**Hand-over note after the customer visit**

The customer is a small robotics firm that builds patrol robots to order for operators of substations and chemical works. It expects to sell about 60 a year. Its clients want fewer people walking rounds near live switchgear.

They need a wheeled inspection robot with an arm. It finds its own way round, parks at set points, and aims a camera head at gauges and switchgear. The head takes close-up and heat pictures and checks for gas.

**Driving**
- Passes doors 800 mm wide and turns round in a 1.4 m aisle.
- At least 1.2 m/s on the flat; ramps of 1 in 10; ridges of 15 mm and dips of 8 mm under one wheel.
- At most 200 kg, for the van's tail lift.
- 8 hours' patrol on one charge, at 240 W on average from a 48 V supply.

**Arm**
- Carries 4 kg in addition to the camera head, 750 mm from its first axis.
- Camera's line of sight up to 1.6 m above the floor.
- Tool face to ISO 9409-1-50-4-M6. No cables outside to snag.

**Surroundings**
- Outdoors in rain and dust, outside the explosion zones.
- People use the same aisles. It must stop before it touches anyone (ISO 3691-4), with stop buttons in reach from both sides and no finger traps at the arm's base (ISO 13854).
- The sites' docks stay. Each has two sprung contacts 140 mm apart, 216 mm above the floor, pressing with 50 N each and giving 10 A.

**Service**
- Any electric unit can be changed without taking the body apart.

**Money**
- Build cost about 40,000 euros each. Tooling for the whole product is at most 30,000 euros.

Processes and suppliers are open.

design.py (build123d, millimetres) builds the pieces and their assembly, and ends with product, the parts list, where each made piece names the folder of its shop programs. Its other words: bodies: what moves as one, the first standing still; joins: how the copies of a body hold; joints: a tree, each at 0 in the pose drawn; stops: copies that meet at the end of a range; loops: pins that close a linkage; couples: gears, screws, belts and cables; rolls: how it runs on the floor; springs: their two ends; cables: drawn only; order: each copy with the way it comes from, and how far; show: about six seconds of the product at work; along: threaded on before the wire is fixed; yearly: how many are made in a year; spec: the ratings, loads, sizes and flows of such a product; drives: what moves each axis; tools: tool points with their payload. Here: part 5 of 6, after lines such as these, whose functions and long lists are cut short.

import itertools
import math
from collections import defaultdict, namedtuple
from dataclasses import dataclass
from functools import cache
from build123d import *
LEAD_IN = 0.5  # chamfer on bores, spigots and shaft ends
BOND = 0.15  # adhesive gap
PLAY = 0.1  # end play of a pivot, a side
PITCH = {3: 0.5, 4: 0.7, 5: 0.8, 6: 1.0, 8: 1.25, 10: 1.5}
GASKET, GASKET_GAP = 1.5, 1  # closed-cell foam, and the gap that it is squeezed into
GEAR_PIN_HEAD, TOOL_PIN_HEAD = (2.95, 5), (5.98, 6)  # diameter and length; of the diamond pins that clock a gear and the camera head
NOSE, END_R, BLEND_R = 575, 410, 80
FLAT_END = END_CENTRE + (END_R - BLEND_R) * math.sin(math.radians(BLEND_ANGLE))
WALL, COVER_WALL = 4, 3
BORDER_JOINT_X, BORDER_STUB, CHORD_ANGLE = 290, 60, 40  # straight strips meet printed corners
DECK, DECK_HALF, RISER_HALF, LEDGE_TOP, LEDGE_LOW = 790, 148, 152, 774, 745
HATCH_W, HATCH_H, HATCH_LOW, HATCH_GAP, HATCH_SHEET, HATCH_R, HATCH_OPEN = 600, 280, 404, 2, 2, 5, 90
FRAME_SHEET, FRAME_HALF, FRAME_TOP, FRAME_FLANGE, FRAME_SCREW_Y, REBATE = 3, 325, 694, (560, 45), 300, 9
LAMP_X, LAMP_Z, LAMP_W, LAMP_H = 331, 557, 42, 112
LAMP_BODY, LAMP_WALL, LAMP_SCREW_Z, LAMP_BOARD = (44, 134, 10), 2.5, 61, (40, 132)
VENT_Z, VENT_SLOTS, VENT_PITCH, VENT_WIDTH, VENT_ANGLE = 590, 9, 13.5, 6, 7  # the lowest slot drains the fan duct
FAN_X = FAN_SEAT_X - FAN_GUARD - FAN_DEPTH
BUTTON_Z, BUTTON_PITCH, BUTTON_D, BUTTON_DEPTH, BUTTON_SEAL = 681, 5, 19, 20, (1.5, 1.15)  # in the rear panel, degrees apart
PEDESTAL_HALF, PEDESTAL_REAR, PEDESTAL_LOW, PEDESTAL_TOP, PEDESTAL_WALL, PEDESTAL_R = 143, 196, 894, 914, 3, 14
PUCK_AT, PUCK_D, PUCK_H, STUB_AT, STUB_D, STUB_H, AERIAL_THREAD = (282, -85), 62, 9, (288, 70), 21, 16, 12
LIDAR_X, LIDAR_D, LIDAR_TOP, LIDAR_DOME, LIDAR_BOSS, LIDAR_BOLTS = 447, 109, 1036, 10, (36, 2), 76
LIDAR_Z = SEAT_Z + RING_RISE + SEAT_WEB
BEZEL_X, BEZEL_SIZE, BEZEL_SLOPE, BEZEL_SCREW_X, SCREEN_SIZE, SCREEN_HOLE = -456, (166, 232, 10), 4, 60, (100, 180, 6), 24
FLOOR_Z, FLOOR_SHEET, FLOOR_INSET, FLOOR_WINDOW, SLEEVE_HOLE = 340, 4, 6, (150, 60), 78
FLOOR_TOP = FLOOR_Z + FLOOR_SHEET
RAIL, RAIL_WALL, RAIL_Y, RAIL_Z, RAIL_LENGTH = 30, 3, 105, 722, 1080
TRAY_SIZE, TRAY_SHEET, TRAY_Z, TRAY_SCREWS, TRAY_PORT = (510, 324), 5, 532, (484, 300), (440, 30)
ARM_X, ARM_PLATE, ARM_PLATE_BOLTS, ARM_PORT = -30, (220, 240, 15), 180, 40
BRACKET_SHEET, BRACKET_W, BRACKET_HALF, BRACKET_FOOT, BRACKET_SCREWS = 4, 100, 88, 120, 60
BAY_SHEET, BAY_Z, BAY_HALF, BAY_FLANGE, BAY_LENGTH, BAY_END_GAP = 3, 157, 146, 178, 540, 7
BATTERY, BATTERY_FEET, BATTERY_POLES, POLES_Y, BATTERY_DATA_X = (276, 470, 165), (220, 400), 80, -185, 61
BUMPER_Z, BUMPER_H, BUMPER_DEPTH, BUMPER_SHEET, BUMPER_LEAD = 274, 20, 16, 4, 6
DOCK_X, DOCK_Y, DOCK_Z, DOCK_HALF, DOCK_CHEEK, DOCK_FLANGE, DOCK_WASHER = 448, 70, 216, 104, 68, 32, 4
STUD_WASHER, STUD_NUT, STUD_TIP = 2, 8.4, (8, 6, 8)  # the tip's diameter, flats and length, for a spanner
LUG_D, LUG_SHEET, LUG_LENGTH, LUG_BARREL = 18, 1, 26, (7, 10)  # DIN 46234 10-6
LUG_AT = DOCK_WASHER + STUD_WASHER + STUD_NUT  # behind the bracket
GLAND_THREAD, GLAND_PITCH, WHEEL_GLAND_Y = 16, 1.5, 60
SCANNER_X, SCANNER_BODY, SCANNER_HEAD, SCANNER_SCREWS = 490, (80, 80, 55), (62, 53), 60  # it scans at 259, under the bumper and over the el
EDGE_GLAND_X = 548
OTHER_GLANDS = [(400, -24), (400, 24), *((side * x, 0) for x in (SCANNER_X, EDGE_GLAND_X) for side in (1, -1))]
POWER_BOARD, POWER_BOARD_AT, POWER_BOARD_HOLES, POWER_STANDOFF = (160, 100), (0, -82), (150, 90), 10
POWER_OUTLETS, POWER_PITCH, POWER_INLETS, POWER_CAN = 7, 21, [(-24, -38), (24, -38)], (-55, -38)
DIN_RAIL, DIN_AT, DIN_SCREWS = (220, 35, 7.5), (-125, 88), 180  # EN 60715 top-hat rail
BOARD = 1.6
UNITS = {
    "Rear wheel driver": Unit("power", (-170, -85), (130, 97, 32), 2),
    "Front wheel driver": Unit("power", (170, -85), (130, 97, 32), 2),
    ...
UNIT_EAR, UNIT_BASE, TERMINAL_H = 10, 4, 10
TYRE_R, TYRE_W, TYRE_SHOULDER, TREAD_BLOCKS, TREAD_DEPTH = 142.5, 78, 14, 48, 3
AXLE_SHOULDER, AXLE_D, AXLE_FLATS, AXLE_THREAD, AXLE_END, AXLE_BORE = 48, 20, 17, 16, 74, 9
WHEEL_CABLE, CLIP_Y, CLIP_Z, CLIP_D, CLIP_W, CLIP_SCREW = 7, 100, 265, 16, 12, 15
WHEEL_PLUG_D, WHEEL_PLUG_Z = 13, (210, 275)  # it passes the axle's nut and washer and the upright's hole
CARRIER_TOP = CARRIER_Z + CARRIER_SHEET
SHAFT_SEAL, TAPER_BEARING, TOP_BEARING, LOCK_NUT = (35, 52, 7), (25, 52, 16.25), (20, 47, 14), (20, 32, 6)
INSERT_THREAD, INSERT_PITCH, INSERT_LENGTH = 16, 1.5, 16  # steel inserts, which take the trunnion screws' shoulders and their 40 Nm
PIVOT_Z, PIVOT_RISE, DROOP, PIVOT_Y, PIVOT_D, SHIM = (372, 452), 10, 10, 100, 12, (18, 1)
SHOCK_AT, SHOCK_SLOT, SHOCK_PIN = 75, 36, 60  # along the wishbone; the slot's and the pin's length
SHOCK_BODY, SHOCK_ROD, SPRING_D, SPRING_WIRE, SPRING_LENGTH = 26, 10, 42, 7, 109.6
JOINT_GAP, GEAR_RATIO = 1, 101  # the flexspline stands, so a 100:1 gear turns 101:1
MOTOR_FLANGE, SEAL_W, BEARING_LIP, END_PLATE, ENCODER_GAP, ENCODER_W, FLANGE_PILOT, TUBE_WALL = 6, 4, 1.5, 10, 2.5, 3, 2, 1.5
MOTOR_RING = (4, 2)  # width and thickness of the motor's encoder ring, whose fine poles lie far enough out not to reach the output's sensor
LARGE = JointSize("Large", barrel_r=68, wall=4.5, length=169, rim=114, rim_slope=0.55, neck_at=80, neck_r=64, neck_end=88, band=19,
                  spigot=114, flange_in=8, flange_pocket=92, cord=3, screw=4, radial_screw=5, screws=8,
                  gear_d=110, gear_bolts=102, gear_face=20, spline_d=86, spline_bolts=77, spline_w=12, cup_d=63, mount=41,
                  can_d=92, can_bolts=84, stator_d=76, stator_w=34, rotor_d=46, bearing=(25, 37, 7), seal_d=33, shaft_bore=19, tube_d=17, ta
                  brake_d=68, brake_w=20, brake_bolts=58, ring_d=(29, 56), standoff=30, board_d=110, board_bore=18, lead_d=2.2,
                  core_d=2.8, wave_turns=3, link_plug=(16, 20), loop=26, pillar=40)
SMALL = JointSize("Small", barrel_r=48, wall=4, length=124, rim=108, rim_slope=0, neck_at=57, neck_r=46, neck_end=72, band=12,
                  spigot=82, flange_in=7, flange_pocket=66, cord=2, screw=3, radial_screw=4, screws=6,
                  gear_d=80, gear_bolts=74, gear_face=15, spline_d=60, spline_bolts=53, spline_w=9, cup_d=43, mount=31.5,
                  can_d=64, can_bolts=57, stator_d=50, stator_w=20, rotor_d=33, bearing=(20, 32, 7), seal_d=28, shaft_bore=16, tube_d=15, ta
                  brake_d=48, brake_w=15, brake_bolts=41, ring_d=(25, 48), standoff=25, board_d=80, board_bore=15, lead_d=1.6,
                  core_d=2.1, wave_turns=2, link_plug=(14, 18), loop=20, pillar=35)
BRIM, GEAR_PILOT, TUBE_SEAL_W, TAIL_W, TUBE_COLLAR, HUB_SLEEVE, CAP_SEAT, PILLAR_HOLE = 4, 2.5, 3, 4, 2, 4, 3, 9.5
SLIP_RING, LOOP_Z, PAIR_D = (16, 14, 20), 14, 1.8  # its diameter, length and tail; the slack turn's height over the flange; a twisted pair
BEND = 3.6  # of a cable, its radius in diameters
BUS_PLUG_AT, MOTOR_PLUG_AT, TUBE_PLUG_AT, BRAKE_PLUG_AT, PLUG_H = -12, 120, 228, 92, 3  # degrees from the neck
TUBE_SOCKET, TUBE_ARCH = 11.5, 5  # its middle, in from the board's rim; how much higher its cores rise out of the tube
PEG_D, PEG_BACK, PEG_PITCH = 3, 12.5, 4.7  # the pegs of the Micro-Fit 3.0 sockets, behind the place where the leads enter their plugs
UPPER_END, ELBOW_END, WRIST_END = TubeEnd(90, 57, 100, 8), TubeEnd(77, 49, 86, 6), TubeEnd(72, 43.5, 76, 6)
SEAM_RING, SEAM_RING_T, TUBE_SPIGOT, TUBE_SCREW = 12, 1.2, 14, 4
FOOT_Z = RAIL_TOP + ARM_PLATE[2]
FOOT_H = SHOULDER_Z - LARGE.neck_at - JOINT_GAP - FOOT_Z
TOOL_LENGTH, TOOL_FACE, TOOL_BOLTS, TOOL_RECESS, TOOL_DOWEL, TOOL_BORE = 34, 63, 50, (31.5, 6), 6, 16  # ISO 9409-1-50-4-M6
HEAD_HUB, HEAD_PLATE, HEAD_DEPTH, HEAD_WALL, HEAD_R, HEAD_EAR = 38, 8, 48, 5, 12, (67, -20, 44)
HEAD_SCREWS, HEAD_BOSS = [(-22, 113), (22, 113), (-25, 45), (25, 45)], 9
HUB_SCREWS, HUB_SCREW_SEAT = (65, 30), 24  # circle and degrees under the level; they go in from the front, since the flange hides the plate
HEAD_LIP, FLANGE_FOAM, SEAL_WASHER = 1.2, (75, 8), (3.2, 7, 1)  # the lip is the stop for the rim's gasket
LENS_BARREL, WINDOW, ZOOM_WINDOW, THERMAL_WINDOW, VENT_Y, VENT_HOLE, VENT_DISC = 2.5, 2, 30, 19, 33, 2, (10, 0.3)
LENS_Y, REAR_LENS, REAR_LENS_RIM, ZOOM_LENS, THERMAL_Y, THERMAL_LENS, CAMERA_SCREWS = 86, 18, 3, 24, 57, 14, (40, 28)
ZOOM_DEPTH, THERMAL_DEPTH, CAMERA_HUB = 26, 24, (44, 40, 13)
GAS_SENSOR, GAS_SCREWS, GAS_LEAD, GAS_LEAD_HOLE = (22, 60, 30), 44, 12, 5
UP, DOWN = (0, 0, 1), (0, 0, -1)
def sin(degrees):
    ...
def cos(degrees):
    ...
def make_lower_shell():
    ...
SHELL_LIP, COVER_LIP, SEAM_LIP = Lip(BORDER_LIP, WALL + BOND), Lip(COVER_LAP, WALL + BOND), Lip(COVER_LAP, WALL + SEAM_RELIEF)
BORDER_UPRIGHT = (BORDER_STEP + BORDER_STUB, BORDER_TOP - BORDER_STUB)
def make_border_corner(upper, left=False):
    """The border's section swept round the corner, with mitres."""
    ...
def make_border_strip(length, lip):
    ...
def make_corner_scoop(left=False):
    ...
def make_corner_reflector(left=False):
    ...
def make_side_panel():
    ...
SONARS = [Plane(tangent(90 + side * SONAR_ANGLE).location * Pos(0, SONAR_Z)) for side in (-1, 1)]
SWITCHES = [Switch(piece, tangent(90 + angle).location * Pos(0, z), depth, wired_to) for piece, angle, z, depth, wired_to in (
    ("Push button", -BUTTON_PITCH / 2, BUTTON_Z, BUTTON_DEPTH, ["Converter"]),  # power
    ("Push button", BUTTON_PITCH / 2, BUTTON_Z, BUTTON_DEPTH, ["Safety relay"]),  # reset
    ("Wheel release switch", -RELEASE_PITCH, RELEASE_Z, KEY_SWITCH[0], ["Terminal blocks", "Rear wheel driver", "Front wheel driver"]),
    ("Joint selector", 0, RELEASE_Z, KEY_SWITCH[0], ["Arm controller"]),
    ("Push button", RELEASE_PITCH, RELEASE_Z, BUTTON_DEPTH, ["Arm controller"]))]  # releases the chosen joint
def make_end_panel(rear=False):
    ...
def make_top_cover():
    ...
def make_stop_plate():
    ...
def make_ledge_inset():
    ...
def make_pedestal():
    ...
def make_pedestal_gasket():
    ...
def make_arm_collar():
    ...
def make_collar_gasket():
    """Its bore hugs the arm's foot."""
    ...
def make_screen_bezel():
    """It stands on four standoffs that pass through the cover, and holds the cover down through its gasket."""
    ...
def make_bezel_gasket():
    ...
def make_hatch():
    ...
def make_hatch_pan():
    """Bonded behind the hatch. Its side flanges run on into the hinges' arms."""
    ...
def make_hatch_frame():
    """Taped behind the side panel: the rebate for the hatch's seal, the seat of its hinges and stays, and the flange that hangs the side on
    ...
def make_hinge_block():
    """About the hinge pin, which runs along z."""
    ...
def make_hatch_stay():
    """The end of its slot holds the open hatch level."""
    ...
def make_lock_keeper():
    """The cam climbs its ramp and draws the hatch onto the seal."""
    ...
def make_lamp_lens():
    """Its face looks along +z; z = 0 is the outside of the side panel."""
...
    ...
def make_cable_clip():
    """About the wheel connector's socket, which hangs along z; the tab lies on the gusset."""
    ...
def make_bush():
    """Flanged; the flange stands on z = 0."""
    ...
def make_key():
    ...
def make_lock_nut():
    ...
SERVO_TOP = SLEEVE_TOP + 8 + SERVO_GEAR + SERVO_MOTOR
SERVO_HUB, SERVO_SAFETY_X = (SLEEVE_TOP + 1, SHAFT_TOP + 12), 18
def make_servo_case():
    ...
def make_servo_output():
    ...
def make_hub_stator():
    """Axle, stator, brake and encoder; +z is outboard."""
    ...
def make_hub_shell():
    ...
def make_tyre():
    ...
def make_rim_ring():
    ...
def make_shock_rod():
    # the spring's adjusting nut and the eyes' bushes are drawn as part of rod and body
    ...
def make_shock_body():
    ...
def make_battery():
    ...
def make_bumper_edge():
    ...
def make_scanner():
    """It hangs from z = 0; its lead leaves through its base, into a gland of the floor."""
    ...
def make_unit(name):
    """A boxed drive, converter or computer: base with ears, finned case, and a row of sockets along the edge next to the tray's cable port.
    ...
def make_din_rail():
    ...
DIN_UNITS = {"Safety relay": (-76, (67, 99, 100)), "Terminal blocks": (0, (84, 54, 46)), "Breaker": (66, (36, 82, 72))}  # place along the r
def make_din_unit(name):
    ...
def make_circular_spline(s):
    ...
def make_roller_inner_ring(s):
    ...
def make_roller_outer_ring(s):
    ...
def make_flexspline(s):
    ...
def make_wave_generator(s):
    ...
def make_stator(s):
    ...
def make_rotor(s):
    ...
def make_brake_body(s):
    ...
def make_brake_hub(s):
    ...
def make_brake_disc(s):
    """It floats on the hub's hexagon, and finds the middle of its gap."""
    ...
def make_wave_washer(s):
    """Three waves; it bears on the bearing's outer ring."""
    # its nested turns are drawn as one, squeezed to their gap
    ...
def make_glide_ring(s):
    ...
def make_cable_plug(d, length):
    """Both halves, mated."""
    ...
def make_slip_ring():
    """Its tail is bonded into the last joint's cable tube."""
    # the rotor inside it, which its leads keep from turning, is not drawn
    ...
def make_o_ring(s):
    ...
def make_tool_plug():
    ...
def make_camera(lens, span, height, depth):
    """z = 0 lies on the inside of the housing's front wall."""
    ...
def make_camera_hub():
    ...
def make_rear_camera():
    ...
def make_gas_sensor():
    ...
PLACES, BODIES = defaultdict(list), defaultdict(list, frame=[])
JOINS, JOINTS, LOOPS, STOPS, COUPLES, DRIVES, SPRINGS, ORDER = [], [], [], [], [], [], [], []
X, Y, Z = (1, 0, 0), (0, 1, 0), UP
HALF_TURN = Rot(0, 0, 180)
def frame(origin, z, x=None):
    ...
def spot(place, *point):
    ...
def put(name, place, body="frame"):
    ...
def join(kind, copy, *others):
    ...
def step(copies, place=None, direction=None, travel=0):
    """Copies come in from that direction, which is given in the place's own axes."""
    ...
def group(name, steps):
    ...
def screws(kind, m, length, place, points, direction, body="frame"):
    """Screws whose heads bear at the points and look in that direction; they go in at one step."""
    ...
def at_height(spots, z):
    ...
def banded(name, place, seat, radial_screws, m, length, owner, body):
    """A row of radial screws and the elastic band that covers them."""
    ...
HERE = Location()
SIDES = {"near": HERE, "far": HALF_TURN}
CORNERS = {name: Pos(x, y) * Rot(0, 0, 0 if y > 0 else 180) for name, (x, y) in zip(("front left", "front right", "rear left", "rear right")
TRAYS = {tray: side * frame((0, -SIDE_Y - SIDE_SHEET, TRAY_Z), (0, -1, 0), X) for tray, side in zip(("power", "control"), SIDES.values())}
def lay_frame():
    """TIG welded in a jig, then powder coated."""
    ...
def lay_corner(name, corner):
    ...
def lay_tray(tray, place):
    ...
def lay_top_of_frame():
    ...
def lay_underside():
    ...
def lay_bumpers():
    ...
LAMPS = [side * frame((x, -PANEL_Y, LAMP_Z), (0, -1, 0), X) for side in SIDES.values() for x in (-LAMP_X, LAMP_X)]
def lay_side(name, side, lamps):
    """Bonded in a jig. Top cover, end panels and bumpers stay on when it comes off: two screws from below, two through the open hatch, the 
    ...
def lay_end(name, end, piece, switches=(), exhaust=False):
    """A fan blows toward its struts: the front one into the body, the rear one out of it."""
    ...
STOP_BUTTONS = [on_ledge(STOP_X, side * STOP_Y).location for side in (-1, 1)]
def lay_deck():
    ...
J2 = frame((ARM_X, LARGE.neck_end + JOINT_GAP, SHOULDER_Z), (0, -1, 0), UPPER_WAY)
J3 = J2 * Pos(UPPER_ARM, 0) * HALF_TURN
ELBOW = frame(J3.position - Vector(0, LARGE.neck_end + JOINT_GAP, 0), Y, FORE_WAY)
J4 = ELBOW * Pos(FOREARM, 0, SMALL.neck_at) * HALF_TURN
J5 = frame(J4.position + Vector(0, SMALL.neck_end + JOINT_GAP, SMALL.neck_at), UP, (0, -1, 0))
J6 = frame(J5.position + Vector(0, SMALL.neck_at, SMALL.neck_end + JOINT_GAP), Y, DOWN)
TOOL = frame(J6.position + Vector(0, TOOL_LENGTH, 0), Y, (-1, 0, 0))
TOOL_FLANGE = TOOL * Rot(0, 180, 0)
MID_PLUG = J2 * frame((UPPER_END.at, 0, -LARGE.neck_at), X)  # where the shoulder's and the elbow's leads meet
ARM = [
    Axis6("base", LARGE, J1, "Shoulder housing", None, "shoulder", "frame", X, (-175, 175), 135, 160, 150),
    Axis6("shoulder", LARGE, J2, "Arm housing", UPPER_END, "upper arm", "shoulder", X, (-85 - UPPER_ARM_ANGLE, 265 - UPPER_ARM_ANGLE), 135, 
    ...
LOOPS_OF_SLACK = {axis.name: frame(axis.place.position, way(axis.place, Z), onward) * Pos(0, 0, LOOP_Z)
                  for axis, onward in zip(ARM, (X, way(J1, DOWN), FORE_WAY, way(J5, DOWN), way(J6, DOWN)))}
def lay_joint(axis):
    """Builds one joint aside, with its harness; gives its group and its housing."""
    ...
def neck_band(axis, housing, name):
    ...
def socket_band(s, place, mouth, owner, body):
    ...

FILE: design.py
def lay_camera_head():
    inside, front = TOOL * Pos(0, 0, HEAD_PLATE), TOOL * Pos(0, 0, HEAD_PLATE + HEAD_DEPTH)
    plate, rear_camera = put("Camera plate", TOOL, "tool"), put("Rear camera", TOOL * Pos(0, LENS_Y), "tool")
    dowel = put("Tool dowel", TOOL * Pos(0, TOOL_BOLTS / 2, -TOOL_PIN_HEAD[1]) * Rot(0, 0, 90), "tool")
    join("glue", plate, rear_camera)
    join("glue", plate, dowel)  # retaining compound
    cameras = [put(name, front * Pos(0, y, -HEAD_WALL), "tool") for name, y in (("Zoom camera", LENS_Y), ("Thermal camera", THERMAL_Y))]
    shell, grommet = put("Camera housing", inside, "tool"), put("Lead grommet", inside * frame((-HEAD_HUB, 0, GAS_LEAD), X), "tool")
    hub = put("Camera hub", front * Pos(0, 0, -HEAD_WALL), "tool")
    join("press", shell, grommet)  # rubber, pushed in by hand
    join("glue", shell, hub)  # a double-sided heat-conducting tape
    windows = [put(name, front * Pos(0, y, -WINDOW), "tool") for name, y in (("Zoom window", LENS_Y), ("Thermal window", THERMAL_Y))]
    vent, gasket = put("Vent membrane", front * Pos(0, VENT_Y, -HEAD_WALL - VENT_DISC[1]), "tool"), put("Camera gasket", inside * Pos(0, 0, GASKET_GAP - GASKET), "tool")
    cover = put("Lead cover", inside, "tool")
    join("glue", shell, *windows, vent, gasket, cover)
    washers = [put("Sealing washer", front * Pos(*at), "tool") for at in CAMERA_SPOTS]
    housing = group("camera housing", [step(shell), step(grommet, TOOL, (-1, 0, 0), 10), step(cover, TOOL, (-1, 0, 0), 15), step(windows + washers, TOOL, Z, 10), step([*cameras, hub, vent], TOOL, DOWN, 60),
                                       screws("Cap", 3, 12, front, at_height(CAMERA_SPOTS, SEAL_WASHER[2]), Z, "tool"), step(gasket, TOOL, DOWN, 10)])
    back = group("camera plate", [step(plate), step(rear_camera, TOOL, Z, 20), step(dowel, TOOL, DOWN, 15), step(put("Gas sensor", inside * Pos(*GAS_AT), "tool"), TOOL, Z, 20),
                                  screws("Cap", 3, 14, TOOL, at_height(GAS_SPOTS, 0), DOWN, "tool")])
    return [step(back, TOOL, Z, 20), screws("Cap", 6, 16, inside, at_height(TOOL_SPOTS, 0), Z, "tool"), step(housing, TOOL, Z, 20), screws("Cap", 3, 16, TOOL, at_height(HEAD_SCREWS, 0), DOWN, "tool"),
            screws("Cap", 3, 30, inside, at_height(HUB_SPOTS, HUB_SCREW_SEAT), Z, "tool")]


def lay_arm():
    (base, shoulder, elbow, wrist_1, wrist_2, flange), housings = zip(*map(lay_joint, ARM))
    tool, plug = put("Tool flange", TOOL_FLANGE, "tool"), TOOL_FLANGE * frame(TOOL_PLUG[0], tuple(-v for v in TOOL_PLUG[1]))
    gasket = put("Flange gasket", TOOL * Pos(0, 0, -TOOL_RECESS[1]), "tool")
    join("glue", tool, gasket)
    head = group("camera head", [step(tool), step(put("Tool connector", plug, "tool"), plug, Z, 20), step(gasket, TOOL, Z, 15), *lay_camera_head()])
    wrist = group("wrist", [step(wrist_1), step(wrist_2, J4, Z, 30), *neck_band(ARM[4], housings[4], "Small band"), step(flange, J5, Z, 30), *neck_band(ARM[5], housings[5], "Small band"),
                            step(head, J6, Z, 30), *socket_band(SMALL, TOOL_FLANGE, TOOL_LENGTH - JOINT_GAP, tool, "tool")])
    ball = put("Elbow", ELBOW, "forearm")
    forearm = group("forearm", [step(put("Forearm", ELBOW * frame((0, 0, 0), X, Y), "forearm")), step(ball, ELBOW, (-1, 0, 0), 30),
                                *banded("Elbow seam ring", ELBOW, frame((ELBOW_END.at - SEAM_RING, 0, 0), X), ELBOW_SCREWS, TUBE_SCREW, 12, ball, "forearm"),
                                step(wrist, ELBOW, X, 30), *neck_band(ARM[3], housings[3], "Wrist seam ring")])
    arm = group("arm", [step(put("Upper arm", J2 * frame((0, 0, -LARGE.neck_at), X, Y), "upper arm")), step(put("Large link connector", MID_PLUG, "upper arm"), MID_PLUG, DOWN, 40),
                        step(shoulder, J2, (-1, 0, 0), 30), *neck_band(ARM[1], housings[1], "Upper arm seam ring"),
                        step(elbow, J2, X, 30), *neck_band(ARM[2], housings[2], "Upper arm seam ring"), step(base, J2, Z, 30), *neck_band(ARM[0], housings[0], "Large band"),
                        step(forearm, J3, Z, 30), *socket_band(LARGE, ELBOW, LARGE.neck_end, ball, "forearm")])
    return [step(arm, HERE, Z, 40), *socket_band(LARGE, Pos(ARM_X, 0, FOOT_Z), FOOT_H, "Arm foot-1", "frame")]


def lay_out():
    steps = lay_frame() + lay_top_of_frame()
    for name, corner in CORNERS.items():
        steps += lay_corner(name, corner)
    for tray, place in TRAYS.items():
        steps += lay_tray(tray, place)
    steps += lay_underside() + lay_bumpers() + lay_deck()
    for (name, side), lamps in zip(SIDES.items(), (LAMPS[:2], LAMPS[2:])):
        steps += lay_side(name, side, lamps)
    steps += lay_end("front", HERE, "End panel") + lay_end("rear", HALF_TURN, "Rear panel", SWITCHES, exhaust=True) + lay_arm()
    ORDER.extend(steps)


lay_out()

# ================================================================ cables
PORT_LANE, SOCKET_PITCH, DIN_PITCH = 6, 9, 12
CABLES, SOCKETS_TAKEN = [], defaultdict(int)
PLUS, MINUS, MOTOR, SIGNAL = "red plastic", "black plastic", "orange plastic", "grey plastic"
LANES = itertools.cycle(range(-48, 49, 6))  # where a cable runs along the frame's box, across the robot
Terminal = namedtuple("Terminal", "tray u v w")


def cable(d, finish, *route):
    """The route lists the ends and corners of the way, which are rounded; a name says which body holds what follows."""
    body, stations = "frame", []
    for item in route:
        if isinstance(item, str):
            body = item
        else:
            stations.append((body, Vector(*item)))
    ways = [(b - a).normalized() for (_, a), (_, b) in zip(stations, stations[1:])]
    through = [(*stations[0], ways[0])]
    for (body, corner), before, after in zip(stations[1:], ways, ways[1:]):
        half = before.get_angle(after) / 2
        reach = BEND * d * sin(half) / cos(half)
        bulge = (after - before) * (BEND * d * (1 / cos(half) - 1) / (2 * sin(half))) if half > 0.1 else None
        through += [(body, corner - before * reach, before), (body, corner + bulge, before + after), (body, corner + after * reach, after)] if bulge else [(body, corner, after)]
    through.append((*stations[-1], ways[-1]))
    CABLES.append({"d": d, "finish": finish, "through": [[body, [round(v, 2) for v in point], [round(v, 4) for v in heading.normalized()]] for body, point, heading in through]})


def terminal(name):
    """The next free socket of a unit, counted from the end that is nearer the middle of its tray."""
    SOCKETS_TAKEN[name] += 1
    k = SOCKETS_TAKEN[name] - 1
    if name in DIN_UNITS:
        x, (width, height, depth) = DIN_UNITS[name]
        columns = max(2, width // 14)
        return Terminal("power", DIN_AT[0] + x + width / 2 - (k % columns + 0.5) * DIN_PITCH, DIN_AT[1] - height / 2, depth - 18 - 12 * (k // columns))
    unit = UNITS[name]
    (x, y), (width, height, depth) = unit.at, unit.size
    return Terminal(unit.tray, x - math.copysign(width / 2 - 10 - k * SOCKET_PITCH, x), y - math.copysign(height / 2 - 2, y), TRAY_SHEET + depth + TERMINAL_H / 2)


POWER_FACE = TRAY_SHEET + POWER_STANDOFF + BOARD
OUTLET_SPOTS = [((k - POWER_OUTLETS // 2) * POWER_PITCH, POWER_BOARD[1] / 2 - 6) for k in range(POWER_OUTLETS)]
OUTLET_NAMES = ("Rear wheel driver", "rear left", "rear right", "Arm controller", "front right", "front left", "Front wheel driver")
OUTLETS = {name: Terminal("power", POWER_BOARD_AT[0] + x, POWER_BOARD_AT[1] + y, POWER_FACE + PLUG_H) for name, (x, y) in zip(OUTLET_NAMES, OUTLET_SPOTS)}


def to_port(end, lane=None):
    """From a terminal to over the tray's port, and on through it into a lane."""
    route = [spot(TRAYS[end.tray], end.u, v, end.w) for v in (end.v, math.copysign(PORT_LANE, end.v))]
    return route if lane is None else [*route, (route[1][0], lane, route[1][2])]

def link(d, finish, a, b):
    """A cable between two terminals."""
    a, b = (terminal(end) if isinstance(end, str) else end for end in (a, b))
    lane = next(LANES) if a.tray != b.tray and abs(to_port(a)[1][0] - to_port(b)[1][0]) > 2 * BEND * d else None
    cable(d, finish, *to_port(a, lane), *reversed(to_port(b, lane)))


def along_box(d, finish, end, x, *onward, lane=None):
    """From a terminal along the box and through the bulkheads as far as x, then onward."""
    route = to_port(terminal(end) if isinstance(end, str) else end, next(LANES) if lane is None else lane)
    cable(d, finish, *route, (x, *route[-1][1:]), *onward)


def lay_supply():
    poles = BAY_Z + BAY_SHEET + BATTERY[2] + 10
    for finish, x in ((PLUS, -BATTERY_POLES / 2), (MINUS, BATTERY_POLES / 2)):
        cable(7, finish, *to_port(terminal("Breaker")), (x, POLES_Y, TRAY_Z - 50), (x, POLES_Y, poles))
    link(7, PLUS, "Breaker", "Contactor")
    link(7, PLUS, "Contactor", "Second contactor")
    drivers = ("Rear wheel driver", "Front wheel driver", "Arm controller")
    for name in ("Contactor", "Second contactor", "Chassis controller", "Terminal blocks", *drivers):
        link(3.5, SIGNAL, "Safety relay", name)
    for a, b in (("Chassis controller", drivers[0]), ("Chassis controller", drivers[1]), ("Computer", "Chassis controller"), ("Computer", "Arm controller"), ("Computer", "Router")):
        link(3.5, SIGNAL, a, b)
    for finish in (PLUS, MINUS):
        link(7, finish, "Breaker", "Terminal blocks")
    for name in ("Converter", "Converter", "Computer", "Chassis controller", "Router", *drivers):
        link(5, MINUS, "Terminal blocks", name)
    for finish, source, (x, y) in zip((MINUS, PLUS, SIGNAL), ("Breaker", "Second contactor", "Chassis controller"), (*POWER_INLETS, POWER_CAN)):
        end, inlet = terminal(source), TRAYS["power"] * Pos(*POWER_BOARD_AT) * Pos(x, y)
        over = to_port(end) if end.tray == "power" else [*to_port(end, next(LANES))]
        if end.tray != "power":
            over += [(POWER_BOARD_AT[0] + x, *over[-1][1:]), spot(TRAYS["power"], POWER_BOARD_AT[0] + x, -PORT_LANE, end.w)]
        cable(4 if finish == SIGNAL else 7, finish, *over, spot(inlet, 0, 0, max(end.w, POWER_FACE + 32)), spot(inlet, 0, 0, POWER_FACE))
    for d, name in zip((8.5, 8.5, 7), drivers):
        link(d, MOTOR, OUTLETS[name], name)
    link(5, PLUS, "Second contactor", "Brake chopper")
    link(5, MINUS, "Breaker", "Brake chopper")
    along_box(4, SIGNAL, "Chassis controller", BATTERY_DATA_X, (BATTERY_DATA_X, POLES_Y, TRAY_Z - PORT_LANE), (BATTERY_DATA_X, POLES_Y, poles), lane=0)
    lug = DOCK_X - BRACKET_SHEET - LUG_AT - LUG_BARREL[0] / 2
    for finish, side, (x, y) in zip((PLUS, MINUS), (-1, 1), OTHER_GLANDS):
        cable(5, finish, (lug, side * DOCK_Y, DOCK_Z + LUG_LENGTH), (lug, side * DOCK_Y, DOCK_Z + LUG_LENGTH + 15), (x, y, FLOOR_Z - 25), (x, y, TRAY_Z),
              (side * 5, y, TRAY_Z), (side * 5, POLES_Y, TRAY_Z), (side * 5, POLES_Y, poles))


def lay_wheel_cables(name, corner):
    """The hub motor's cable lies in a short level loop between its gland and its clip, above the tyre, long enough for the whole of the steering.
    In the clip its socket takes the plug of the motor's own short lead; at the driver it ends in ferrules, which pass the gland."""
    x, side = corner.position.X, math.copysign(1, corner.position.Y)
    inboard, level = x - math.copysign(90, x), CARRIER_TOP + 2
    along_box(WHEEL_CABLE, MOTOR, "Front wheel driver" if x > 0 else "Rear wheel driver", x, (x, side * WHEEL_GLAND_Y, level), (inboard, side * 75, level), (inboard, side * 155, level), f"{name} carrier",
              spot(corner, 0, -CLIP_Y, level), spot(corner, 0, -CLIP_Y, WHEEL_PLUG_Z[1]), lane=side * WHEEL_GLAND_Y)
    cable(WHEEL_CABLE, MOTOR, f"{name} carrier", spot(corner, 0, -CLIP_Y, WHEEL_PLUG_Z[0]), spot(corner, 0, -CLIP_Y, TYRE_R), spot(corner, 0, -AXLE_END, TYRE_R))
    over = RAIL_Z - 10
    for d, finish, source, near, lane, socket_x in ((5, MINUS, OUTLETS[name], x - math.copysign(20, x), 40, 0), (4, SIGNAL, "Safety relay", x + side * SERVO_SAFETY_X, 28, SERVO_SAFETY_X)):
        along_box(d, finish, source, near, (near, side * lane, over), (near, side * 150, over), f"{name} sleeve", spot(corner, socket_x, 0, over), spot(corner, socket_x, 0, SERVO_TOP + 10), lane=side * lane)


def lay_sensor_cables():
    for end, sense in ((HERE, 1), (HALF_TURN, -1)):
        gland, rail = sense * EDGE_GLAND_X, BUMPER_Z + BUMPER_H / 2
        along_box(3, MINUS, "Chassis controller", sense * 440, spot(end, 480, 0, VENT_Z), spot(end, FAN_X, 0, VENT_Z))
        along_box(4.5, SIGNAL, "Safety relay", sense * 440, (gland, 0, FLOOR_TOP + 90), (gland, 0, rail), spot(end, NOSE, 0, rail))
        along_box(6, SIGNAL, "Safety relay", sense * 420, spot(end, SCANNER_X, 0, FLOOR_TOP + 90), spot(end, SCANNER_X, 0, FLOOR_Z - 6))
        for plane in SONARS:
            along_box(3, SIGNAL, "Chassis controller", sense * 420, *(spot(end * plane.location, 0, 0, -depth) for depth in (70, 24)))
    for seat in STOP_BUTTONS:
        along_box(4, SIGNAL, "Safety relay", -420, spot(seat, -40, 0, -90), spot(seat, 0, 0, -70), spot(seat, 0, 0, -42))
    for switch in SWITCHES:
        for name in switch.wired_to:
            along_box(3, SIGNAL, name, -420, *(spot(HALF_TURN * switch.seat, 0, 0, -depth) for depth in (90, switch.depth - BUTTON_SEAL[1])))
    for lamp in LAMPS:
        back = -WALL - BOND - LAMP_BODY[2] - BOARD
        plug, corner = (spot(lamp, 0, TRAY_Z - LAMP_Z, back - depth) for depth in (0, 13))
        near, end = corner[1] < 0, terminal("Chassis controller")
        route = to_port(end, next(LANES) if near else None)
        x, past_stay, y = math.copysign(TRAY_PORT[0] / 2 - 15, corner[0]), math.copysign(HATCH_W / 2 - REBATE, corner[0]), math.copysign(200, corner[1])
        cable(3, MINUS, *route, (x, route[-1][1], TRAY_Z), (x, y, TRAY_Z), (past_stay, y, TRAY_Z), (past_stay, *corner[1:]), corner, plug)
    along_box(6, SIGNAL, "Computer", LIDAR_X, (LIDAR_X, 0, LIDAR_Z), lane=0)
    along_box(5, SIGNAL, "Computer", BEZEL_X, (BEZEL_X, 0, DECK + BEZEL_SIZE[2] - SCREEN_SIZE[2]), lane=0)
    for x, y in (PUCK_AT, STUB_AT):
        lane, drop = math.copysign(30, y), LIDAR_X - 30
        along_box(3, MINUS, "Router", drop, (drop, lane, DECK + 50), (x, y, DECK + 50), (x, y, PEDESTAL_LOW - 14), lane=lane)


def harness(cores, *route):
    """Loose cores side by side along one route; each is a diameter, a finish and its place in the bundle."""
    points = [Vector(*item) for item in route if not isinstance(item, str)]
    ways = [(b - a).normalized() for a, b in zip(points, points[1:])]
    for d, finish, across in cores:
        here, shifted = Plane(points[0], z_dir=ways[0]).from_local_coords(across), []
        for corner, before, after in zip(points, ways[:1] + ways, ways + ways[-1:]):
            here += before * ((corner - here).dot(before + after) / before.dot(before + after))
            shifted.append(tuple(here))
        cable(d, finish, *(item if isinstance(item, str) else shifted.pop(0) for item in route))


def arm_cores(s):
    """Two power cores, 2.5 mm2 in the large joints and 1.5 in the wrists, and the unscreened twisted pairs of CAN and single-pair Ethernet."""
    return [(d, finish, (side * (d + PLAY) / 2, y)) for d, y, finishes in ((s.core_d, -1.1, (PLUS, MINUS)), (PAIR_D, 1.3, (SIGNAL, SIGNAL))) for side, finish in zip((-1, 1), finishes)]


def over_board(s):
    return -s.board - BOARD - PLUG_H


def through_tube(axis):
    """From the plugs on top of a joint's board through its cable tube, and round the slack turn to the link connector; in the last joint, to the slip ring.
    Those plugs, an XT30 and a JST GH, pass the tube one after the other, so the harness is a plug-in spare."""
    s, place, loop = axis.size, axis.place * Rot(0, 0, TUBE_PLUG_AT), LOOPS_OF_SLACK.get(axis.name)
    turn = [(0, 0), (s.loop, 0), (s.loop, s.loop), (-s.loop, s.loop), (-s.loop, -s.loop), (-s.link_plug[1] / 2, -s.loop)]
    onward = [spot(loop, *point) for point in turn] if loop is not None else [spot(place, 0, 0, TUBE_COLLAR - SLIP_RING[2])]
    return [axis.housed, spot(place, s.board_d / 2 - TUBE_SOCKET, 0, over_board(s)), spot(place, 0, 0, over_board(s) - TUBE_ARCH), axis.output, *onward]


def to_link_plug(axis):
    s, loop = axis.size, LOOPS_OF_SLACK[axis.name]
    return [spot(loop, x, -s.loop) for x in (s.loop + 2, s.link_plug[1] / 2)]


def through_neck(axis, aside=0):
    """From the plug on top of a joint's board through its notch into the housing's neck, that far behind the neck's axis."""
    s, place = axis.size, axis.place * Rot(0, 0, BUS_PLUG_AT)
    return [axis.housed, spot(place, s.plug_r - PEG_BACK, 0, over_board(s)), spot(place, s.lead_r, 0, over_board(s)), spot(place, s.lead_r, 0, -s.neck_at - aside)]


def lay_arm_cables():
    """Loose, finely stranded PTFE cores from board to board. Nothing holds them in between, so a joint's 175 degrees spread over 330 mm or more and shear their skin by 1% at most;
    the flange, which turns twice as far, has a slip ring."""
    # A neck's lead is long enough to be plugged into the next connector before the spigot goes home; it is drawn without this slack and without the boards' plugs
    base, shoulder, elbow, wrist_1, wrist_2, flange = ARM
    harness(arm_cores(LARGE), *to_port(terminal("Arm controller")._replace(u=-ARM_X), 0), (ARM_X, 0, FOOT_Z + 18), *to_link_plug(base))
    for axis in ARM:
        harness(arm_cores(axis.size), *through_tube(axis))
    for axis, before in ((base, shoulder), (wrist_2, wrist_1), (flange, wrist_2)):
        harness(arm_cores(axis.size), *through_neck(axis, axis.size.loop + 6), *to_link_plug(before))
    for axis, z in ((shoulder, 0), (elbow, LARGE.link_plug[1])):
        harness(arm_cores(LARGE), *through_neck(axis), spot(MID_PLUG, 0, 0, z))
    harness(arm_cores(SMALL), *through_neck(wrist_1), spot(ELBOW, LARGE.loop + 2, 0, 0), *to_link_plug(elbow))
    behind, front = HEAD_PLATE + 9, HEAD_PLATE + HEAD_DEPTH - HEAD_WALL
    hub, lead, socket_z = front - CAMERA_HUB[2], HEAD_PLATE + GAS_LEAD, -TOOL_PLUG[0][2]
    harness(arm_cores(SMALL)[:3], "tool", spot(J6, 0, 0, TUBE_COLLAR + SLIP_RING[1]), spot(TOOL, 0, 0, hub))
    cable(2, SIGNAL, "tool", spot(TOOL, 5, 0, hub), spot(TOOL, 5, 0, socket_z), spot(TOOL, SMALL.band_r - 12, 0, socket_z))
    for x, y, run, end in ((8, LENS_Y, behind, front - ZOOM_DEPTH), (-8, THERMAL_Y, behind, front - THERMAL_DEPTH), (0, LENS_Y, lead, HEAD_PLATE + 4)):
        cable(2, SIGNAL, "tool", *(spot(TOOL, x, *point) for point in ((14, hub), (14, run), (y, run), (y, end))))
    cable(2.5, SIGNAL, "tool", spot(TOOL, GAS_SENSOR[0] - HEAD_EAR[0], 0, lead), spot(TOOL, -15, 0, lead), spot(TOOL, -15, 0, hub))
    for axis in ARM:
        s, motor, brake = axis.size, axis.place * Rot(0, 0, MOTOR_PLUG_AT), axis.place * Rot(0, 0, BRAKE_PLUG_AT)
        head, inner, outer, over, coil = s.stator + s.stator_w, s.stator_d / 2 - 3.5, s.stator_d / 2 + 1, -over_board(s), s.brake + s.brake_w - 5
        run = [(inner, head), (inner, head + 3), (outer, head + 9), (outer, s.brake + 5), (s.lead_r, s.board - 7), (s.lead_r, over), (s.plug_r - PEG_BACK, over)]
        for phase in (-1, 0, 1):
            cable(s.lead_d, MOTOR, axis.housed, *(spot(motor, r, phase * (s.lead_d + PLAY), -depth) for r, depth in run))
        cable(1.6, MINUS, axis.housed, *(spot(brake, r, 0, -depth) for r, depth in ((s.brake_d / 2, coil), (s.lead_r, coil), (s.lead_r, over), (s.plug_r, over))))


lay_supply()
for corner_name, corner_place in CORNERS.items():
    lay_wheel_cables(corner_name, corner_place)
lay_sensor_cables()
lay_arm_cables()

# ================================================================ materials, finishes and bought units
SHEET_ALLOY, BAR_ALLOY, TUBE_ALLOY, CAST_ALLOY = "aluminium 5052-H32", "aluminium 6061-T6", "aluminium 6063-T6", "aluminium A356"
STEEL, SHAFT_STEEL, ACETAL, EPDM = "mild steel S235", "alloy steel 42CrMo4", "acetal (POM)", "rubber EPDM"
WHITE, PEARL, RED, CHARCOAL, BLACK = "#e4e3e8 paint", "#dedde3 paint", "#dc4a40 paint", "#403f4c paint", "black paint"
ALUMINIUM, BLACK_PLASTIC, NYLON, RUBBER, GREY_RUBBER, PCB = "aluminium", "black plastic", "grey plastic", "black rubber", "#b4b3bc plastic", "green plastic"
LARGE_GEAR = "high-torque strain wave reducer size 25, 100:1, 140 Nm average, 204 Nm peak, with crossed roller bearing"
SMALL_GEAR = "strain wave reducer size 17, 100:1, with crossed roller bearing"
LARGE_MOTOR, SMALL_MOTOR = "frameless motor 76x34 48 V 2 Nm 550 W", "frameless motor 50x20 48 V 0.38 Nm 140 W"
LARGE_BRAKE, SMALL_BRAKE = "spring-applied brake 68x20 48 V 1.6 Nm 7 W", "spring-applied brake 48x15 48 V 0.35 Nm 4 W"
LARGE_TAIL, SMALL_TAIL = "thin-section ball bearing 6703-2RS 17x23x4", "thin-section ball bearing 6702-2RS 15x21x4"
HUB_MOTOR = "hub servo motor 48 V 350 W 22 Nm with brake, encoder and 285x78 tyre"
SERVO = "servo motor 48 V 200 W with driver, safe torque off, safe absolute encoder and 50:1 planetary gearbox"
SHOCK = "coil-over shock absorber with end buffers, spring 80 N/mm, 117 free, set to 590 N at ride height"
CONTACTOR = "DC contactor 48 V 100 A with precharge and mirror contact, coil 24 V"
WHEEL_DRIVER = "dual hub servo driver 48 V 2 x 15 A, with safe torque off, encoder repeat, logic supply, and brake outputs with a direct release input"
LIDAR, STOP_BUTTON, CAM_LOCK = "16-beam lidar 12 V 12 W", "emergency stop switch 22 mm, two break contacts", "quarter-turn cam lock 19 mm with detent"


def thread(male, d, pitch, z0, z1, at=(0, 0)):
    return {"male": male, "d": d, "pitch": pitch, "from": [*at, z0], "to": [*at, z1]}


def tapped_at(m, spots, z0, z1):
    return [thread(False, m, PITCH[m], z0, z1, at) for at in spots]


def threads_of(holes):
    return [{"male": False, "d": h.tap, "pitch": h.pitch, "from": list(h.at), "to": list(Vector(h.at) + Vector(h.along) * h.tap_depth)} for h in holes if h.tap]


def made(folder, material, finish, holes=(), **more):
    return {"folder": folder, "material": material, "finish": finish, **({"threads": threads_of(holes)} if holes else {}), **more}


def bought(name, finish=None, material=None, **more):
    return {"bought": name, **({"finish": finish, "material": material} if finish else {}), **more}


def standoff_piece(m, length, stud, metal="brass"):
    return bought(f"hexagon standoff M{m}x{length}, male and female, {stud} mm stud, {metal}", "nickel", metal,
                  threads=[thread(True, m, PITCH[m], 0, -stud), thread(False, m, PITCH[m], length, length - min(length - 2, 3 * m))])


def steered(front, rear):
    return {f"{name} steering": front if name.startswith("front") else rear for name in CORNERS}


if __name__ == "__main__":
    assembly = Compound(children=[
        *[place * make_floor() for place in PLACES["Floor"]],  # Floor
        *[place * make_bulkhead() for place in PLACES["Bulkhead"]],  # Bulkhead
        *[place * make_bulkhead_gusset() for place in PLACES["Bulkhead gusset"]],  # Bulkhead gusset
        *[place * make_side_wall() for place in PLACES["Side wall"]],  # Side wall
        *[place * make_outrigger() for place in PLACES["Outrigger"]],  # Outrigger
        *[place * make_top_rail() for place in PLACES["Top rail"]],  # Top rail
        *[place * make_arm_plate() for place in PLACES["Arm plate"]],  # Arm plate
        *[place * make_tray("power") for place in PLACES["Power tray"]],  # Power tray
        *[place * make_tray("control") for place in PLACES["Control tray"]],  # Control tray
        *[place * make_power_board() for place in PLACES["Power board"]],  # Power board
        *[place * make_lidar_bracket() for place in PLACES["Lidar bracket"]],  # Lidar bracket
        *[place * make_lidar_ring() for place in PLACES["Lidar ring"]],  # Lidar ring
        *[place * make_lidar_seat() for place in PLACES["Lidar seat"]],  # Lidar seat
        *[place * make_battery_bay() for place in PLACES["Battery bay"]],  # Battery bay
        *[place * make_bumper_rail() for place in PLACES["Bumper rail"]],  # Bumper rail
        *[place * make_bumper_web() for place in PLACES["Bumper web"]],  # Bumper web
        *[place * make_bumper_stay() for place in PLACES["Bumper stay"]],  # Bumper stay
        *[place * make_dock_bracket() for place in PLACES["Dock bracket"]],  # Dock bracket
        *[place * make_electrode_holder() for place in PLACES["Electrode holder"]],  # Electrode holder
        *[place * make_electrode() for place in PLACES["Electrode"]],  # Electrode
        *[place * make_carrier_plate() for place in PLACES["Carrier plate"]],  # Carrier plate
        *[place * make_carrier_upright() for place in PLACES["Carrier upright"]],  # Carrier upright
        *[place * make_carrier_gusset() for place in PLACES["Carrier gusset"]],  # Carrier gusset
        *[place * make_steering_shaft() for place in PLACES["Steering shaft"]],  # Steering shaft
        *[place * make_steering_sleeve() for place in PLACES["Steering sleeve"]],  # Steering sleeve
        *[place * make_wishbone() for place in PLACES["Wishbone"]],  # Wishbone
        *[place * make_pivot_bar() for place in PLACES["Pivot bar"]],  # Pivot bar
        *[place * make_bar_keeper() for place in PLACES["Bar keeper"]],  # Bar keeper
        *[place * make_shock_spacer() for place in PLACES["Shock spacer"]],  # Shock spacer
        *[place * make_gaiter() for place in PLACES["Gaiter"]],  # Gaiter
        *[place * make_lower_shell() for place in PLACES["Lower shell"]],  # Lower shell
        *[place * make_side_panel() for place in PLACES["Side panel"]],  # Side panel
        *[place * make_end_panel() for place in PLACES["End panel"]],  # End panel
        *[place * make_end_panel(rear=True) for place in PLACES["Rear panel"]],  # Rear panel
        *[place * make_top_cover() for place in PLACES["Top cover"]],  # Top cover
        *[place * make_stop_plate() for place in PLACES["Stop plate"]],  # Stop plate
        *[place * make_ledge_inset() for place in PLACES["Ledge inset"]],  # Ledge inset
        *[place * make_border_corner(upper=False) for place in PLACES["Border step right"]],  # Border step right
        *[place * make_border_corner(upper=False, left=True) for place in PLACES["Border step left"]],  # Border step left
        *[place * make_border_corner(upper=True) for place in PLACES["Border arc right"]],  # Border arc right
        *[place * make_border_corner(upper=True, left=True) for place in PLACES["Border arc left"]],  # Border arc left
        *[place * make_border_strip(2 * BORDER_JOINT_X, SHELL_LIP) for place in PLACES["Lower border strip"]],  # Lower border strip
        *[place * make_border_strip(2 * FLAT_END, COVER_LIP) for place in PLACES["Upper border strip"]],  # Upper border strip
        *[place * make_border_strip(BORDER_UPRIGHT[1] - BORDER_UPRIGHT[0], SEAM_LIP) for place in PLACES["Border upright"]],  # Border upright
        *[place * make_corner_scoop() for place in PLACES["Corner scoop right"]],  # Corner scoop right
        *[place * make_corner_scoop(left=True) for place in PLACES["Corner scoop left"]],  # Corner scoop left
        *[place * make_corner_reflector() for place in PLACES["Corner reflector right"]],  # Corner reflector right
        *[place * make_corner_reflector(left=True) for place in PLACES["Corner reflector left"]],  # Corner reflector left
        *[place * make_shell_rail() for place in PLACES["Shell rail"]],  # Shell rail
        *[place * make_end_block() for place in PLACES["End block"]],  # End block
        *[place * make_fan_duct() for place in PLACES["Fan duct"]],  # Fan duct
        *[place * make_hatch() for place in PLACES["Hatch"]],  # Hatch
        *[place * make_hatch_pan() for place in PLACES["Hatch pan"]],  # Hatch pan
        *[place * make_hatch_frame() for place in PLACES["Hatch frame"]],  # Hatch frame
        *[place * make_hatch_stay() for place in PLACES["Hatch stay"]],  # Hatch stay
        *[place * make_hinge_block() for place in PLACES["Hinge block"]],  # Hinge block
        *[place * make_lock_keeper() for place in PLACES["Lock keeper"]],  # Lock keeper
        *[place * make_lamp_lens() for place in PLACES["Lamp lens"]],  # Lamp lens
        *[place * make_lamp_board() for place in PLACES["Lamp board"]],  # Lamp board
        *[place * make_pedestal() for place in PLACES["Pedestal"]],  # Pedestal
        *[place * make_screen_bezel() for place in PLACES["Screen bezel"]],  # Screen bezel
        *[place * make_arm_collar() for place in PLACES["Arm collar"]],  # Arm collar
        *[place * make_pedestal_gasket() for place in PLACES["Pedestal gasket"]],  # Pedestal gasket
        *[place * make_bezel_gasket() for place in PLACES["Bezel gasket"]],  # Bezel gasket
        *[place * make_collar_gasket() for place in PLACES["Collar gasket"]],  # Collar gasket
        *[place * make_lidar_ring_gasket() for place in PLACES["Lidar ring gasket"]],  # Lidar ring gasket
        *[place * make_lidar_gasket() for place in PLACES["Lidar gasket"]],  # Lidar gasket
        *[place * make_arm_foot() for place in PLACES["Arm foot"]],  # Arm foot
        *[place * make_housing(LARGE) for place in PLACES["Shoulder housing"]],  # Shoulder housing
        *[place * make_housing(LARGE, UPPER_END) for place in PLACES["Arm housing"]],  # Arm housing
        *[place * make_housing(SMALL, WRIST_END) for place in PLACES["Forearm housing"]],  # Forearm housing
        *[place * make_housing(SMALL) for place in PLACES["Wrist housing"]],  # Wrist housing
        *[place * make_elbow() for place in PLACES["Elbow"]],  # Elbow
        *[place * make_upper_arm() for place in PLACES["Upper arm"]],  # Upper arm
        *[place * make_forearm() for place in PLACES["Forearm"]],  # Forearm
        *[place * make_cap_band() for place in PLACES["Cap band"]],  # Cap band
        *[place * make_band(UPPER_END.r - SEAM_RING_T, UPPER_END.r, SEAM_RING) for place in PLACES["Upper arm seam ring"]],  # Upper arm seam ring
        *[place * make_band(ELBOW_END.r - SEAM_RING_T, ELBOW_END.r, SEAM_RING) for place in PLACES["Elbow seam ring"]],  # Elbow seam ring
        *[place * make_band(WRIST_END.r - SEAM_RING_T, WRIST_END.r, SEAM_RING) for place in PLACES["Wrist seam ring"]],  # Wrist seam ring
        *[place * make_tool_flange() for place in PLACES["Tool flange"]],  # Tool flange
        *[place * make_camera_plate() for place in PLACES["Camera plate"]],  # Camera plate
        *[place * make_camera_housing() for place in PLACES["Camera housing"]],  # Camera housing
        *[place * make_lead_cover() for place in PLACES["Lead cover"]],  # Lead cover
        *[place * make_camera_gasket() for place in PLACES["Camera gasket"]],  # Camera gasket
        *[place * make_flange_gasket() for place in PLACES["Flange gasket"]],  # Flange gasket
        *[place * make_output_flange(LARGE) for place in PLACES["Large output flange"]],  # Large output flange
        *[place * make_motor_housing(LARGE) for place in PLACES["Large motor housing"]],  # Large motor housing
        *[place * make_end_plate(LARGE) for place in PLACES["Large end plate"]],  # Large end plate
        *[place * make_rotor_shaft(LARGE) for place in PLACES["Large rotor shaft"]],  # Large rotor shaft
        *[place * make_cable_tube(LARGE) for place in PLACES["Large cable tube"]],  # Large cable tube
        *[place * make_encoder_hub(LARGE) for place in PLACES["Large encoder hub"]],  # Large encoder hub
        *[place * make_driver_board(LARGE) for place in PLACES["Large driver board"]],  # Large driver board
        *[place * make_cap(LARGE) for place in PLACES["Large cap"]],  # Large cap
        *[place * make_cap(LARGE, short=True) for place in PLACES["Short cap"]],  # Short cap
        *[place * make_cap_gasket(LARGE) for place in PLACES["Large cap gasket"]],  # Large cap gasket
        *[place * make_cover_disc(LARGE) for place in PLACES["Large cover disc"]],  # Large cover disc
        *[place * make_band(LARGE.band_r, LARGE.barrel_r - 0.5, LARGE.band) for place in PLACES["Large band"]],  # Large band
        *[place * make_flexspline(LARGE) for place in PLACES["Large flexspline"]],  # Large flexspline
        *[place * make_circular_spline(LARGE) for place in PLACES["Large circular spline"]],  # Large circular spline
        *[place * make_wave_generator(LARGE) for place in PLACES["Large wave generator"]],  # Large wave generator
        *[place * make_roller_inner_ring(LARGE) for place in PLACES["Large roller inner ring"]],  # Large roller inner ring
        *[place * make_roller_outer_ring(LARGE) for place in PLACES["Large roller outer ring"]],  # Large roller outer ring
        *[place * make_stator(LARGE) for place in PLACES["Large stator"]],  # Large stator
        *[place * make_rotor(LARGE) for place in PLACES["Large rotor"]],  # Large rotor
        *[place * make_brake_body(LARGE) for place in PLACES["Large brake"]],  # Large brake
        *[place * make_brake_disc(LARGE) for place in PLACES["Large brake disc"]],  # Large brake disc
        *[place * make_brake_hub(LARGE) for place in PLACES["Large brake hub"]],  # Large brake hub
        *[place * make_bearing_ring(LARGE.bearing, outer=False) for place in PLACES["Large bearing inner"]],  # Large bearing inner
        *[place * make_bearing_ring(LARGE.bearing, outer=True) for place in PLACES["Large bearing outer"]],  # Large bearing outer
        *[place * make_wave_washer(LARGE) for place in PLACES["Large wave washer"]],  # Large wave washer
        *[place * make_bearing_ring((LARGE.tube_d, LARGE.tail_d, TAIL_W), outer=False) for place in PLACES["Large tail bearing inner"]],  # Large tail bearing inner
        *[place * make_bearing_ring((LARGE.tube_d, LARGE.tail_d, TAIL_W), outer=True) for place in PLACES["Large tail bearing outer"]],  # Large tail bearing outer

        *[place * make_ring(LARGE.bearing[0] - BOND, LARGE.seal_d + BOND, SEAL_W, 0.3) for place in PLACES["Large shaft seal"]],  # Large shaft seal
        *[place * make_ring(LARGE.tube_d - BOND, LARGE.tail_d + BOND, TUBE_SEAL_W, 0.3) for place in PLACES["Large tube seal"]],  # Large tube seal
        *[place * make_o_ring(LARGE) for place in PLACES["Large O-ring"]],  # Large O-ring
        *[place * make_glide_ring(LARGE) for place in PLACES["Large glide ring"]],  # Large glide ring
        *[place * make_ring(LARGE.hub_seat, LARGE.ring_d[1], MOTOR_RING[1], 0.2) for place in PLACES["Large motor encoder ring"]],  # Large motor encoder ring
        *[place * make_ring(LARGE.tube_d, LARGE.ring_d[0], ENCODER_W, 0.2) for place in PLACES["Large output encoder ring"]],  # Large output encoder ring
        *[place * make_grommet(LARGE.board_bore - 2, LARGE.board_bore, BOARD + 1, 1) for place in PLACES["Large board grommet"]],  # Large board grommet
        *[place * make_cable_plug(*LARGE.link_plug) for place in PLACES["Large link connector"]],  # Large link connector
        *[place * make_output_flange(SMALL) for place in PLACES["Small output flange"]],  # Small output flange
        *[place * make_motor_housing(SMALL) for place in PLACES["Small motor housing"]],  # Small motor housing
        *[place * make_end_plate(SMALL) for place in PLACES["Small end plate"]],  # Small end plate
        *[place * make_rotor_shaft(SMALL) for place in PLACES["Small rotor shaft"]],  # Small rotor shaft
        *[place * make_cable_tube(SMALL) for place in PLACES["Small cable tube"]],  # Small cable tube
        *[place * make_encoder_hub(SMALL) for place in PLACES["Small encoder hub"]],  # Small encoder hub
        *[place * make_driver_board(SMALL) for place in PLACES["Small driver board"]],  # Small driver board
        *[place * make_cap(SMALL) for place in PLACES["Small cap"]],  # Small cap
        *[place * make_cap_gasket(SMALL) for place in PLACES["Small cap gasket"]],  # Small cap gasket
        *[place * make_cover_disc(SMALL) for place in PLACES["Small cover disc"]],  # Small cover disc
        *[place * make_band(SMALL.band_r, SMALL.barrel_r - 0.5, SMALL.band) for place in PLACES["Small band"]],  # Small band
        *[place * make_flexspline(SMALL) for place in PLACES["Small flexspline"]],  # Small flexspline
        *[place * make_circular_spline(SMALL) for place in PLACES["Small circular spline"]],  # Small circular spline
        *[place * make_wave_generator(SMALL) for place in PLACES["Small wave generator"]],  # Small wave generator
        *[place * make_roller_inner_ring(SMALL) for place in PLACES["Small roller inner ring"]],  # Small roller inner ring
        *[place * make_roller_outer_ring(SMALL) for place in PLACES["Small roller outer ring"]],  # Small roller outer ring
        *[place * make_stator(SMALL) for place in PLACES["Small stator"]],  # Small stator
        *[place * make_rotor(SMALL) for place in PLACES["Small rotor"]],  # Small rotor
        *[place * make_brake_body(SMALL) for place in PLACES["Small brake"]],  # Small brake
        *[place * make_brake_disc(SMALL) for place in PLACES["Small brake disc"]],  # Small brake disc
        *[place * make_brake_hub(SMALL) for place in PLACES["Small brake hub"]],  # Small brake hub
        *[place * make_bearing_ring(SMALL.bearing, outer=False) for place in PLACES["Small bearing inner"]],  # Small bearing inner
        *[place * make_bearing_ring(SMALL.bearing, outer=True) for place in PLACES["Small bearing outer"]],  # Small bearing outer
        *[place * make_wave_washer(SMALL) for place in PLACES["Small wave washer"]],  # Small wave washer
        *[place * make_bearing_ring((SMALL.tube_d, SMALL.tail_d, TAIL_W), outer=False) for place in PLACES["Small tail bearing inner"]],  # Small tail bearing inner
        *[place * make_bearing_ring((SMALL.tube_d, SMALL.tail_d, TAIL_W), outer=True) for place in PLACES["Small tail bearing outer"]],  # Small tail bearing outer
        *[place * make_ring(SMALL.bearing[0] - BOND, SMALL.seal_d + BOND, SEAL_W, 0.3) for place in PLACES["Small shaft seal"]],  # Small shaft seal
        *[place * make_ring(SMALL.tube_d - BOND, SMALL.tail_d + BOND, TUBE_SEAL_W, 0.3) for place in PLACES["Small tube seal"]],  # Small tube seal
        *[place * make_o_ring(SMALL) for place in PLACES["Small O-ring"]],  # Small O-ring
        *[place * make_glide_ring(SMALL) for place in PLACES["Small glide ring"]],  # Small glide ring
        *[place * make_ring(SMALL.hub_seat, SMALL.ring_d[1], MOTOR_RING[1], 0.2) for place in PLACES["Small motor encoder ring"]],  # Small motor encoder ring
        *[place * make_ring(SMALL.tube_d, SMALL.ring_d[0], ENCODER_W, 0.2) for place in PLACES["Small output encoder ring"]],  # Small output encoder ring
        *[place * make_grommet(SMALL.board_bore - 2, SMALL.board_bore, BOARD + 1, 1) for place in PLACES["Small board grommet"]],  # Small board grommet
        *[place * make_cable_plug(*SMALL.link_plug) for place in PLACES["Small link connector"]],  # Small link connector
        *[place * make_slip_ring() for place in PLACES["Slip ring"]],  # Slip ring
        *[place * make_camera(ZOOM_LENS, CAMERA_SCREWS[0], 32, ZOOM_DEPTH) for place in PLACES["Zoom camera"]],  # Zoom camera
        *[place * make_camera(THERMAL_LENS, CAMERA_SCREWS[1], 20, THERMAL_DEPTH) for place in PLACES["Thermal camera"]],  # Thermal camera
        *[place * make_ring(0, ZOOM_WINDOW, WINDOW) for place in PLACES["Zoom window"]],  # Zoom window
        *[place * make_ring(0, THERMAL_WINDOW, WINDOW) for place in PLACES["Thermal window"]],  # Thermal window
        *[place * make_ring(0, *VENT_DISC) for place in PLACES["Vent membrane"]],  # Vent membrane
        *[place * make_ring(*SEAL_WASHER) for place in PLACES["Sealing washer"]],  # Sealing washer
        *[place * make_rear_camera() for place in PLACES["Rear camera"]],  # Rear camera
        *[place * make_camera_hub() for place in PLACES["Camera hub"]],  # Camera hub
        *[place * make_gas_sensor() for place in PLACES["Gas sensor"]],  # Gas sensor
        *[place * make_tool_plug() for place in PLACES["Tool connector"]],  # Tool connector
        *[place * make_hub_stator() for place in PLACES["Hub stator"]],  # Hub stator
        *[place * make_hub_shell() for place in PLACES["Hub shell"]],  # Hub shell
        *[place * make_tyre() for place in PLACES["Tyre"]],  # Tyre
        *[place * make_rim_ring() for place in PLACES["Rim ring"]],  # Rim ring
        *[place * make_ring(17, 30, 3) for place in PLACES["Axle washer"]],  # Axle washer
        *[place * make_nut(AXLE_THREAD, 24, 8) for place in PLACES["Axle nut"]],  # Axle nut
        *[place * make_servo_case() for place in PLACES["Steering servo"]],  # Steering servo
        *[place * make_servo_output() for place in PLACES["Steering servo output"]],  # Steering servo output
        *[place * make_taper_ring(True) for place in PLACES["Taper bearing cone"]],  # Taper bearing cone
        *[place * make_taper_ring(False) for place in PLACES["Taper bearing cup"]],  # Taper bearing cup
        *[place * make_bearing_ring(TOP_BEARING, outer=False) for place in PLACES["Steering bearing inner"]],  # Steering bearing inner
        *[place * make_bearing_ring(TOP_BEARING, outer=True) for place in PLACES["Steering bearing outer"]],  # Steering bearing outer
        *[place * make_ring(SHAFT_SEAL[0] - BOND, SHAFT_SEAL[1] + BOND, SHAFT_SEAL[2], LEAD_IN) for place in PLACES["Steering seal"]],  # Steering seal
        *[place * make_lock_nut() for place in PLACES["Lock nut"]],  # Lock nut
        *[place * make_key() for place in PLACES["Key"]],  # Key
        *[place * make_bush() for place in PLACES["Bush"]],  # Bush
        *[place * make_ring(PIVOT_D + PLAY, *SHIM) for place in PLACES["Shim"]],  # Shim
        *[place * make_shoulder_screw(10, 16, PIVOT_D, 12, 18, 9) for place in PLACES["Trunnion screw"]],  # Trunnion screw
        *[place * make_ring(10, INSERT_THREAD, -INSERT_LENGTH) for place in PLACES["Trunnion insert"]],  # Trunnion insert
        *[place * make_shoulder_screw(10, 16, PIVOT_D, SHOCK_PIN, 18, 9) for place in PLACES["Shock pin"]],  # Shock pin
        *[place * make_shock_rod() for place in PLACES["Shock rod"]],  # Shock rod
        *[place * make_shock_body() for place in PLACES["Shock body"]],  # Shock body
        *[place * make_ring(SPRING_D - 2 * SPRING_WIRE, SPRING_D, SPRING_LENGTH) for place in PLACES["Shock spring"]],  # Shock spring
        *[place * make_battery() for place in PLACES["Battery"]],  # Battery
        *[place * make_unit("Rear wheel driver") for place in PLACES["Rear wheel driver"]],  # Rear wheel driver
        *[place * make_unit("Front wheel driver") for place in PLACES["Front wheel driver"]],  # Front wheel driver
        *[place * make_unit("Contactor") for place in PLACES["Contactor"]],  # Contactor
        *[place * make_unit("Brake chopper") for place in PLACES["Brake chopper"]],  # Brake chopper
        *[place * make_unit("Converter") for place in PLACES["Converter"]],  # Converter
        *[place * make_unit("Computer") for place in PLACES["Computer"]],  # Computer
        *[place * make_unit("Arm controller") for place in PLACES["Arm controller"]],  # Arm controller
        *[place * make_unit("Chassis controller") for place in PLACES["Chassis controller"]],  # Chassis controller
        *[place * make_unit("Router") for place in PLACES["Router"]],  # Router
        *[place * make_din_rail() for place in PLACES["DIN rail"]],  # DIN rail
        *[place * make_din_unit("Safety relay") for place in PLACES["Safety relay"]],  # Safety relay
        *[place * make_din_unit("Terminal blocks") for place in PLACES["Terminal blocks"]],  # Terminal blocks
        *[place * make_din_unit("Breaker") for place in PLACES["Breaker"]],  # Breaker
        *[place * make_bumper_edge() for place in PLACES["Bumper edge"]],  # Bumper edge
        *[place * make_scanner() for place in PLACES["Safety scanner"]],  # Safety scanner
        *[place * make_cable_clip() for place in PLACES["Cable clip"]],  # Cable clip
        *[place * make_cable_plug(WHEEL_PLUG_D, WHEEL_PLUG_Z[1] - WHEEL_PLUG_Z[0]) for place in PLACES["Wheel connector"]],  # Wheel connector
        *[place * make_gland() for place in PLACES["Cable gland"]],  # Cable gland
        *[place * make_ring(10.5, 30, DOCK_WASHER) for place in PLACES["Insulating washer"]],  # Insulating washer
        *[place * make_ring(10.5, 20, STUD_WASHER) for place in PLACES["Washer M10"]],  # Washer M10
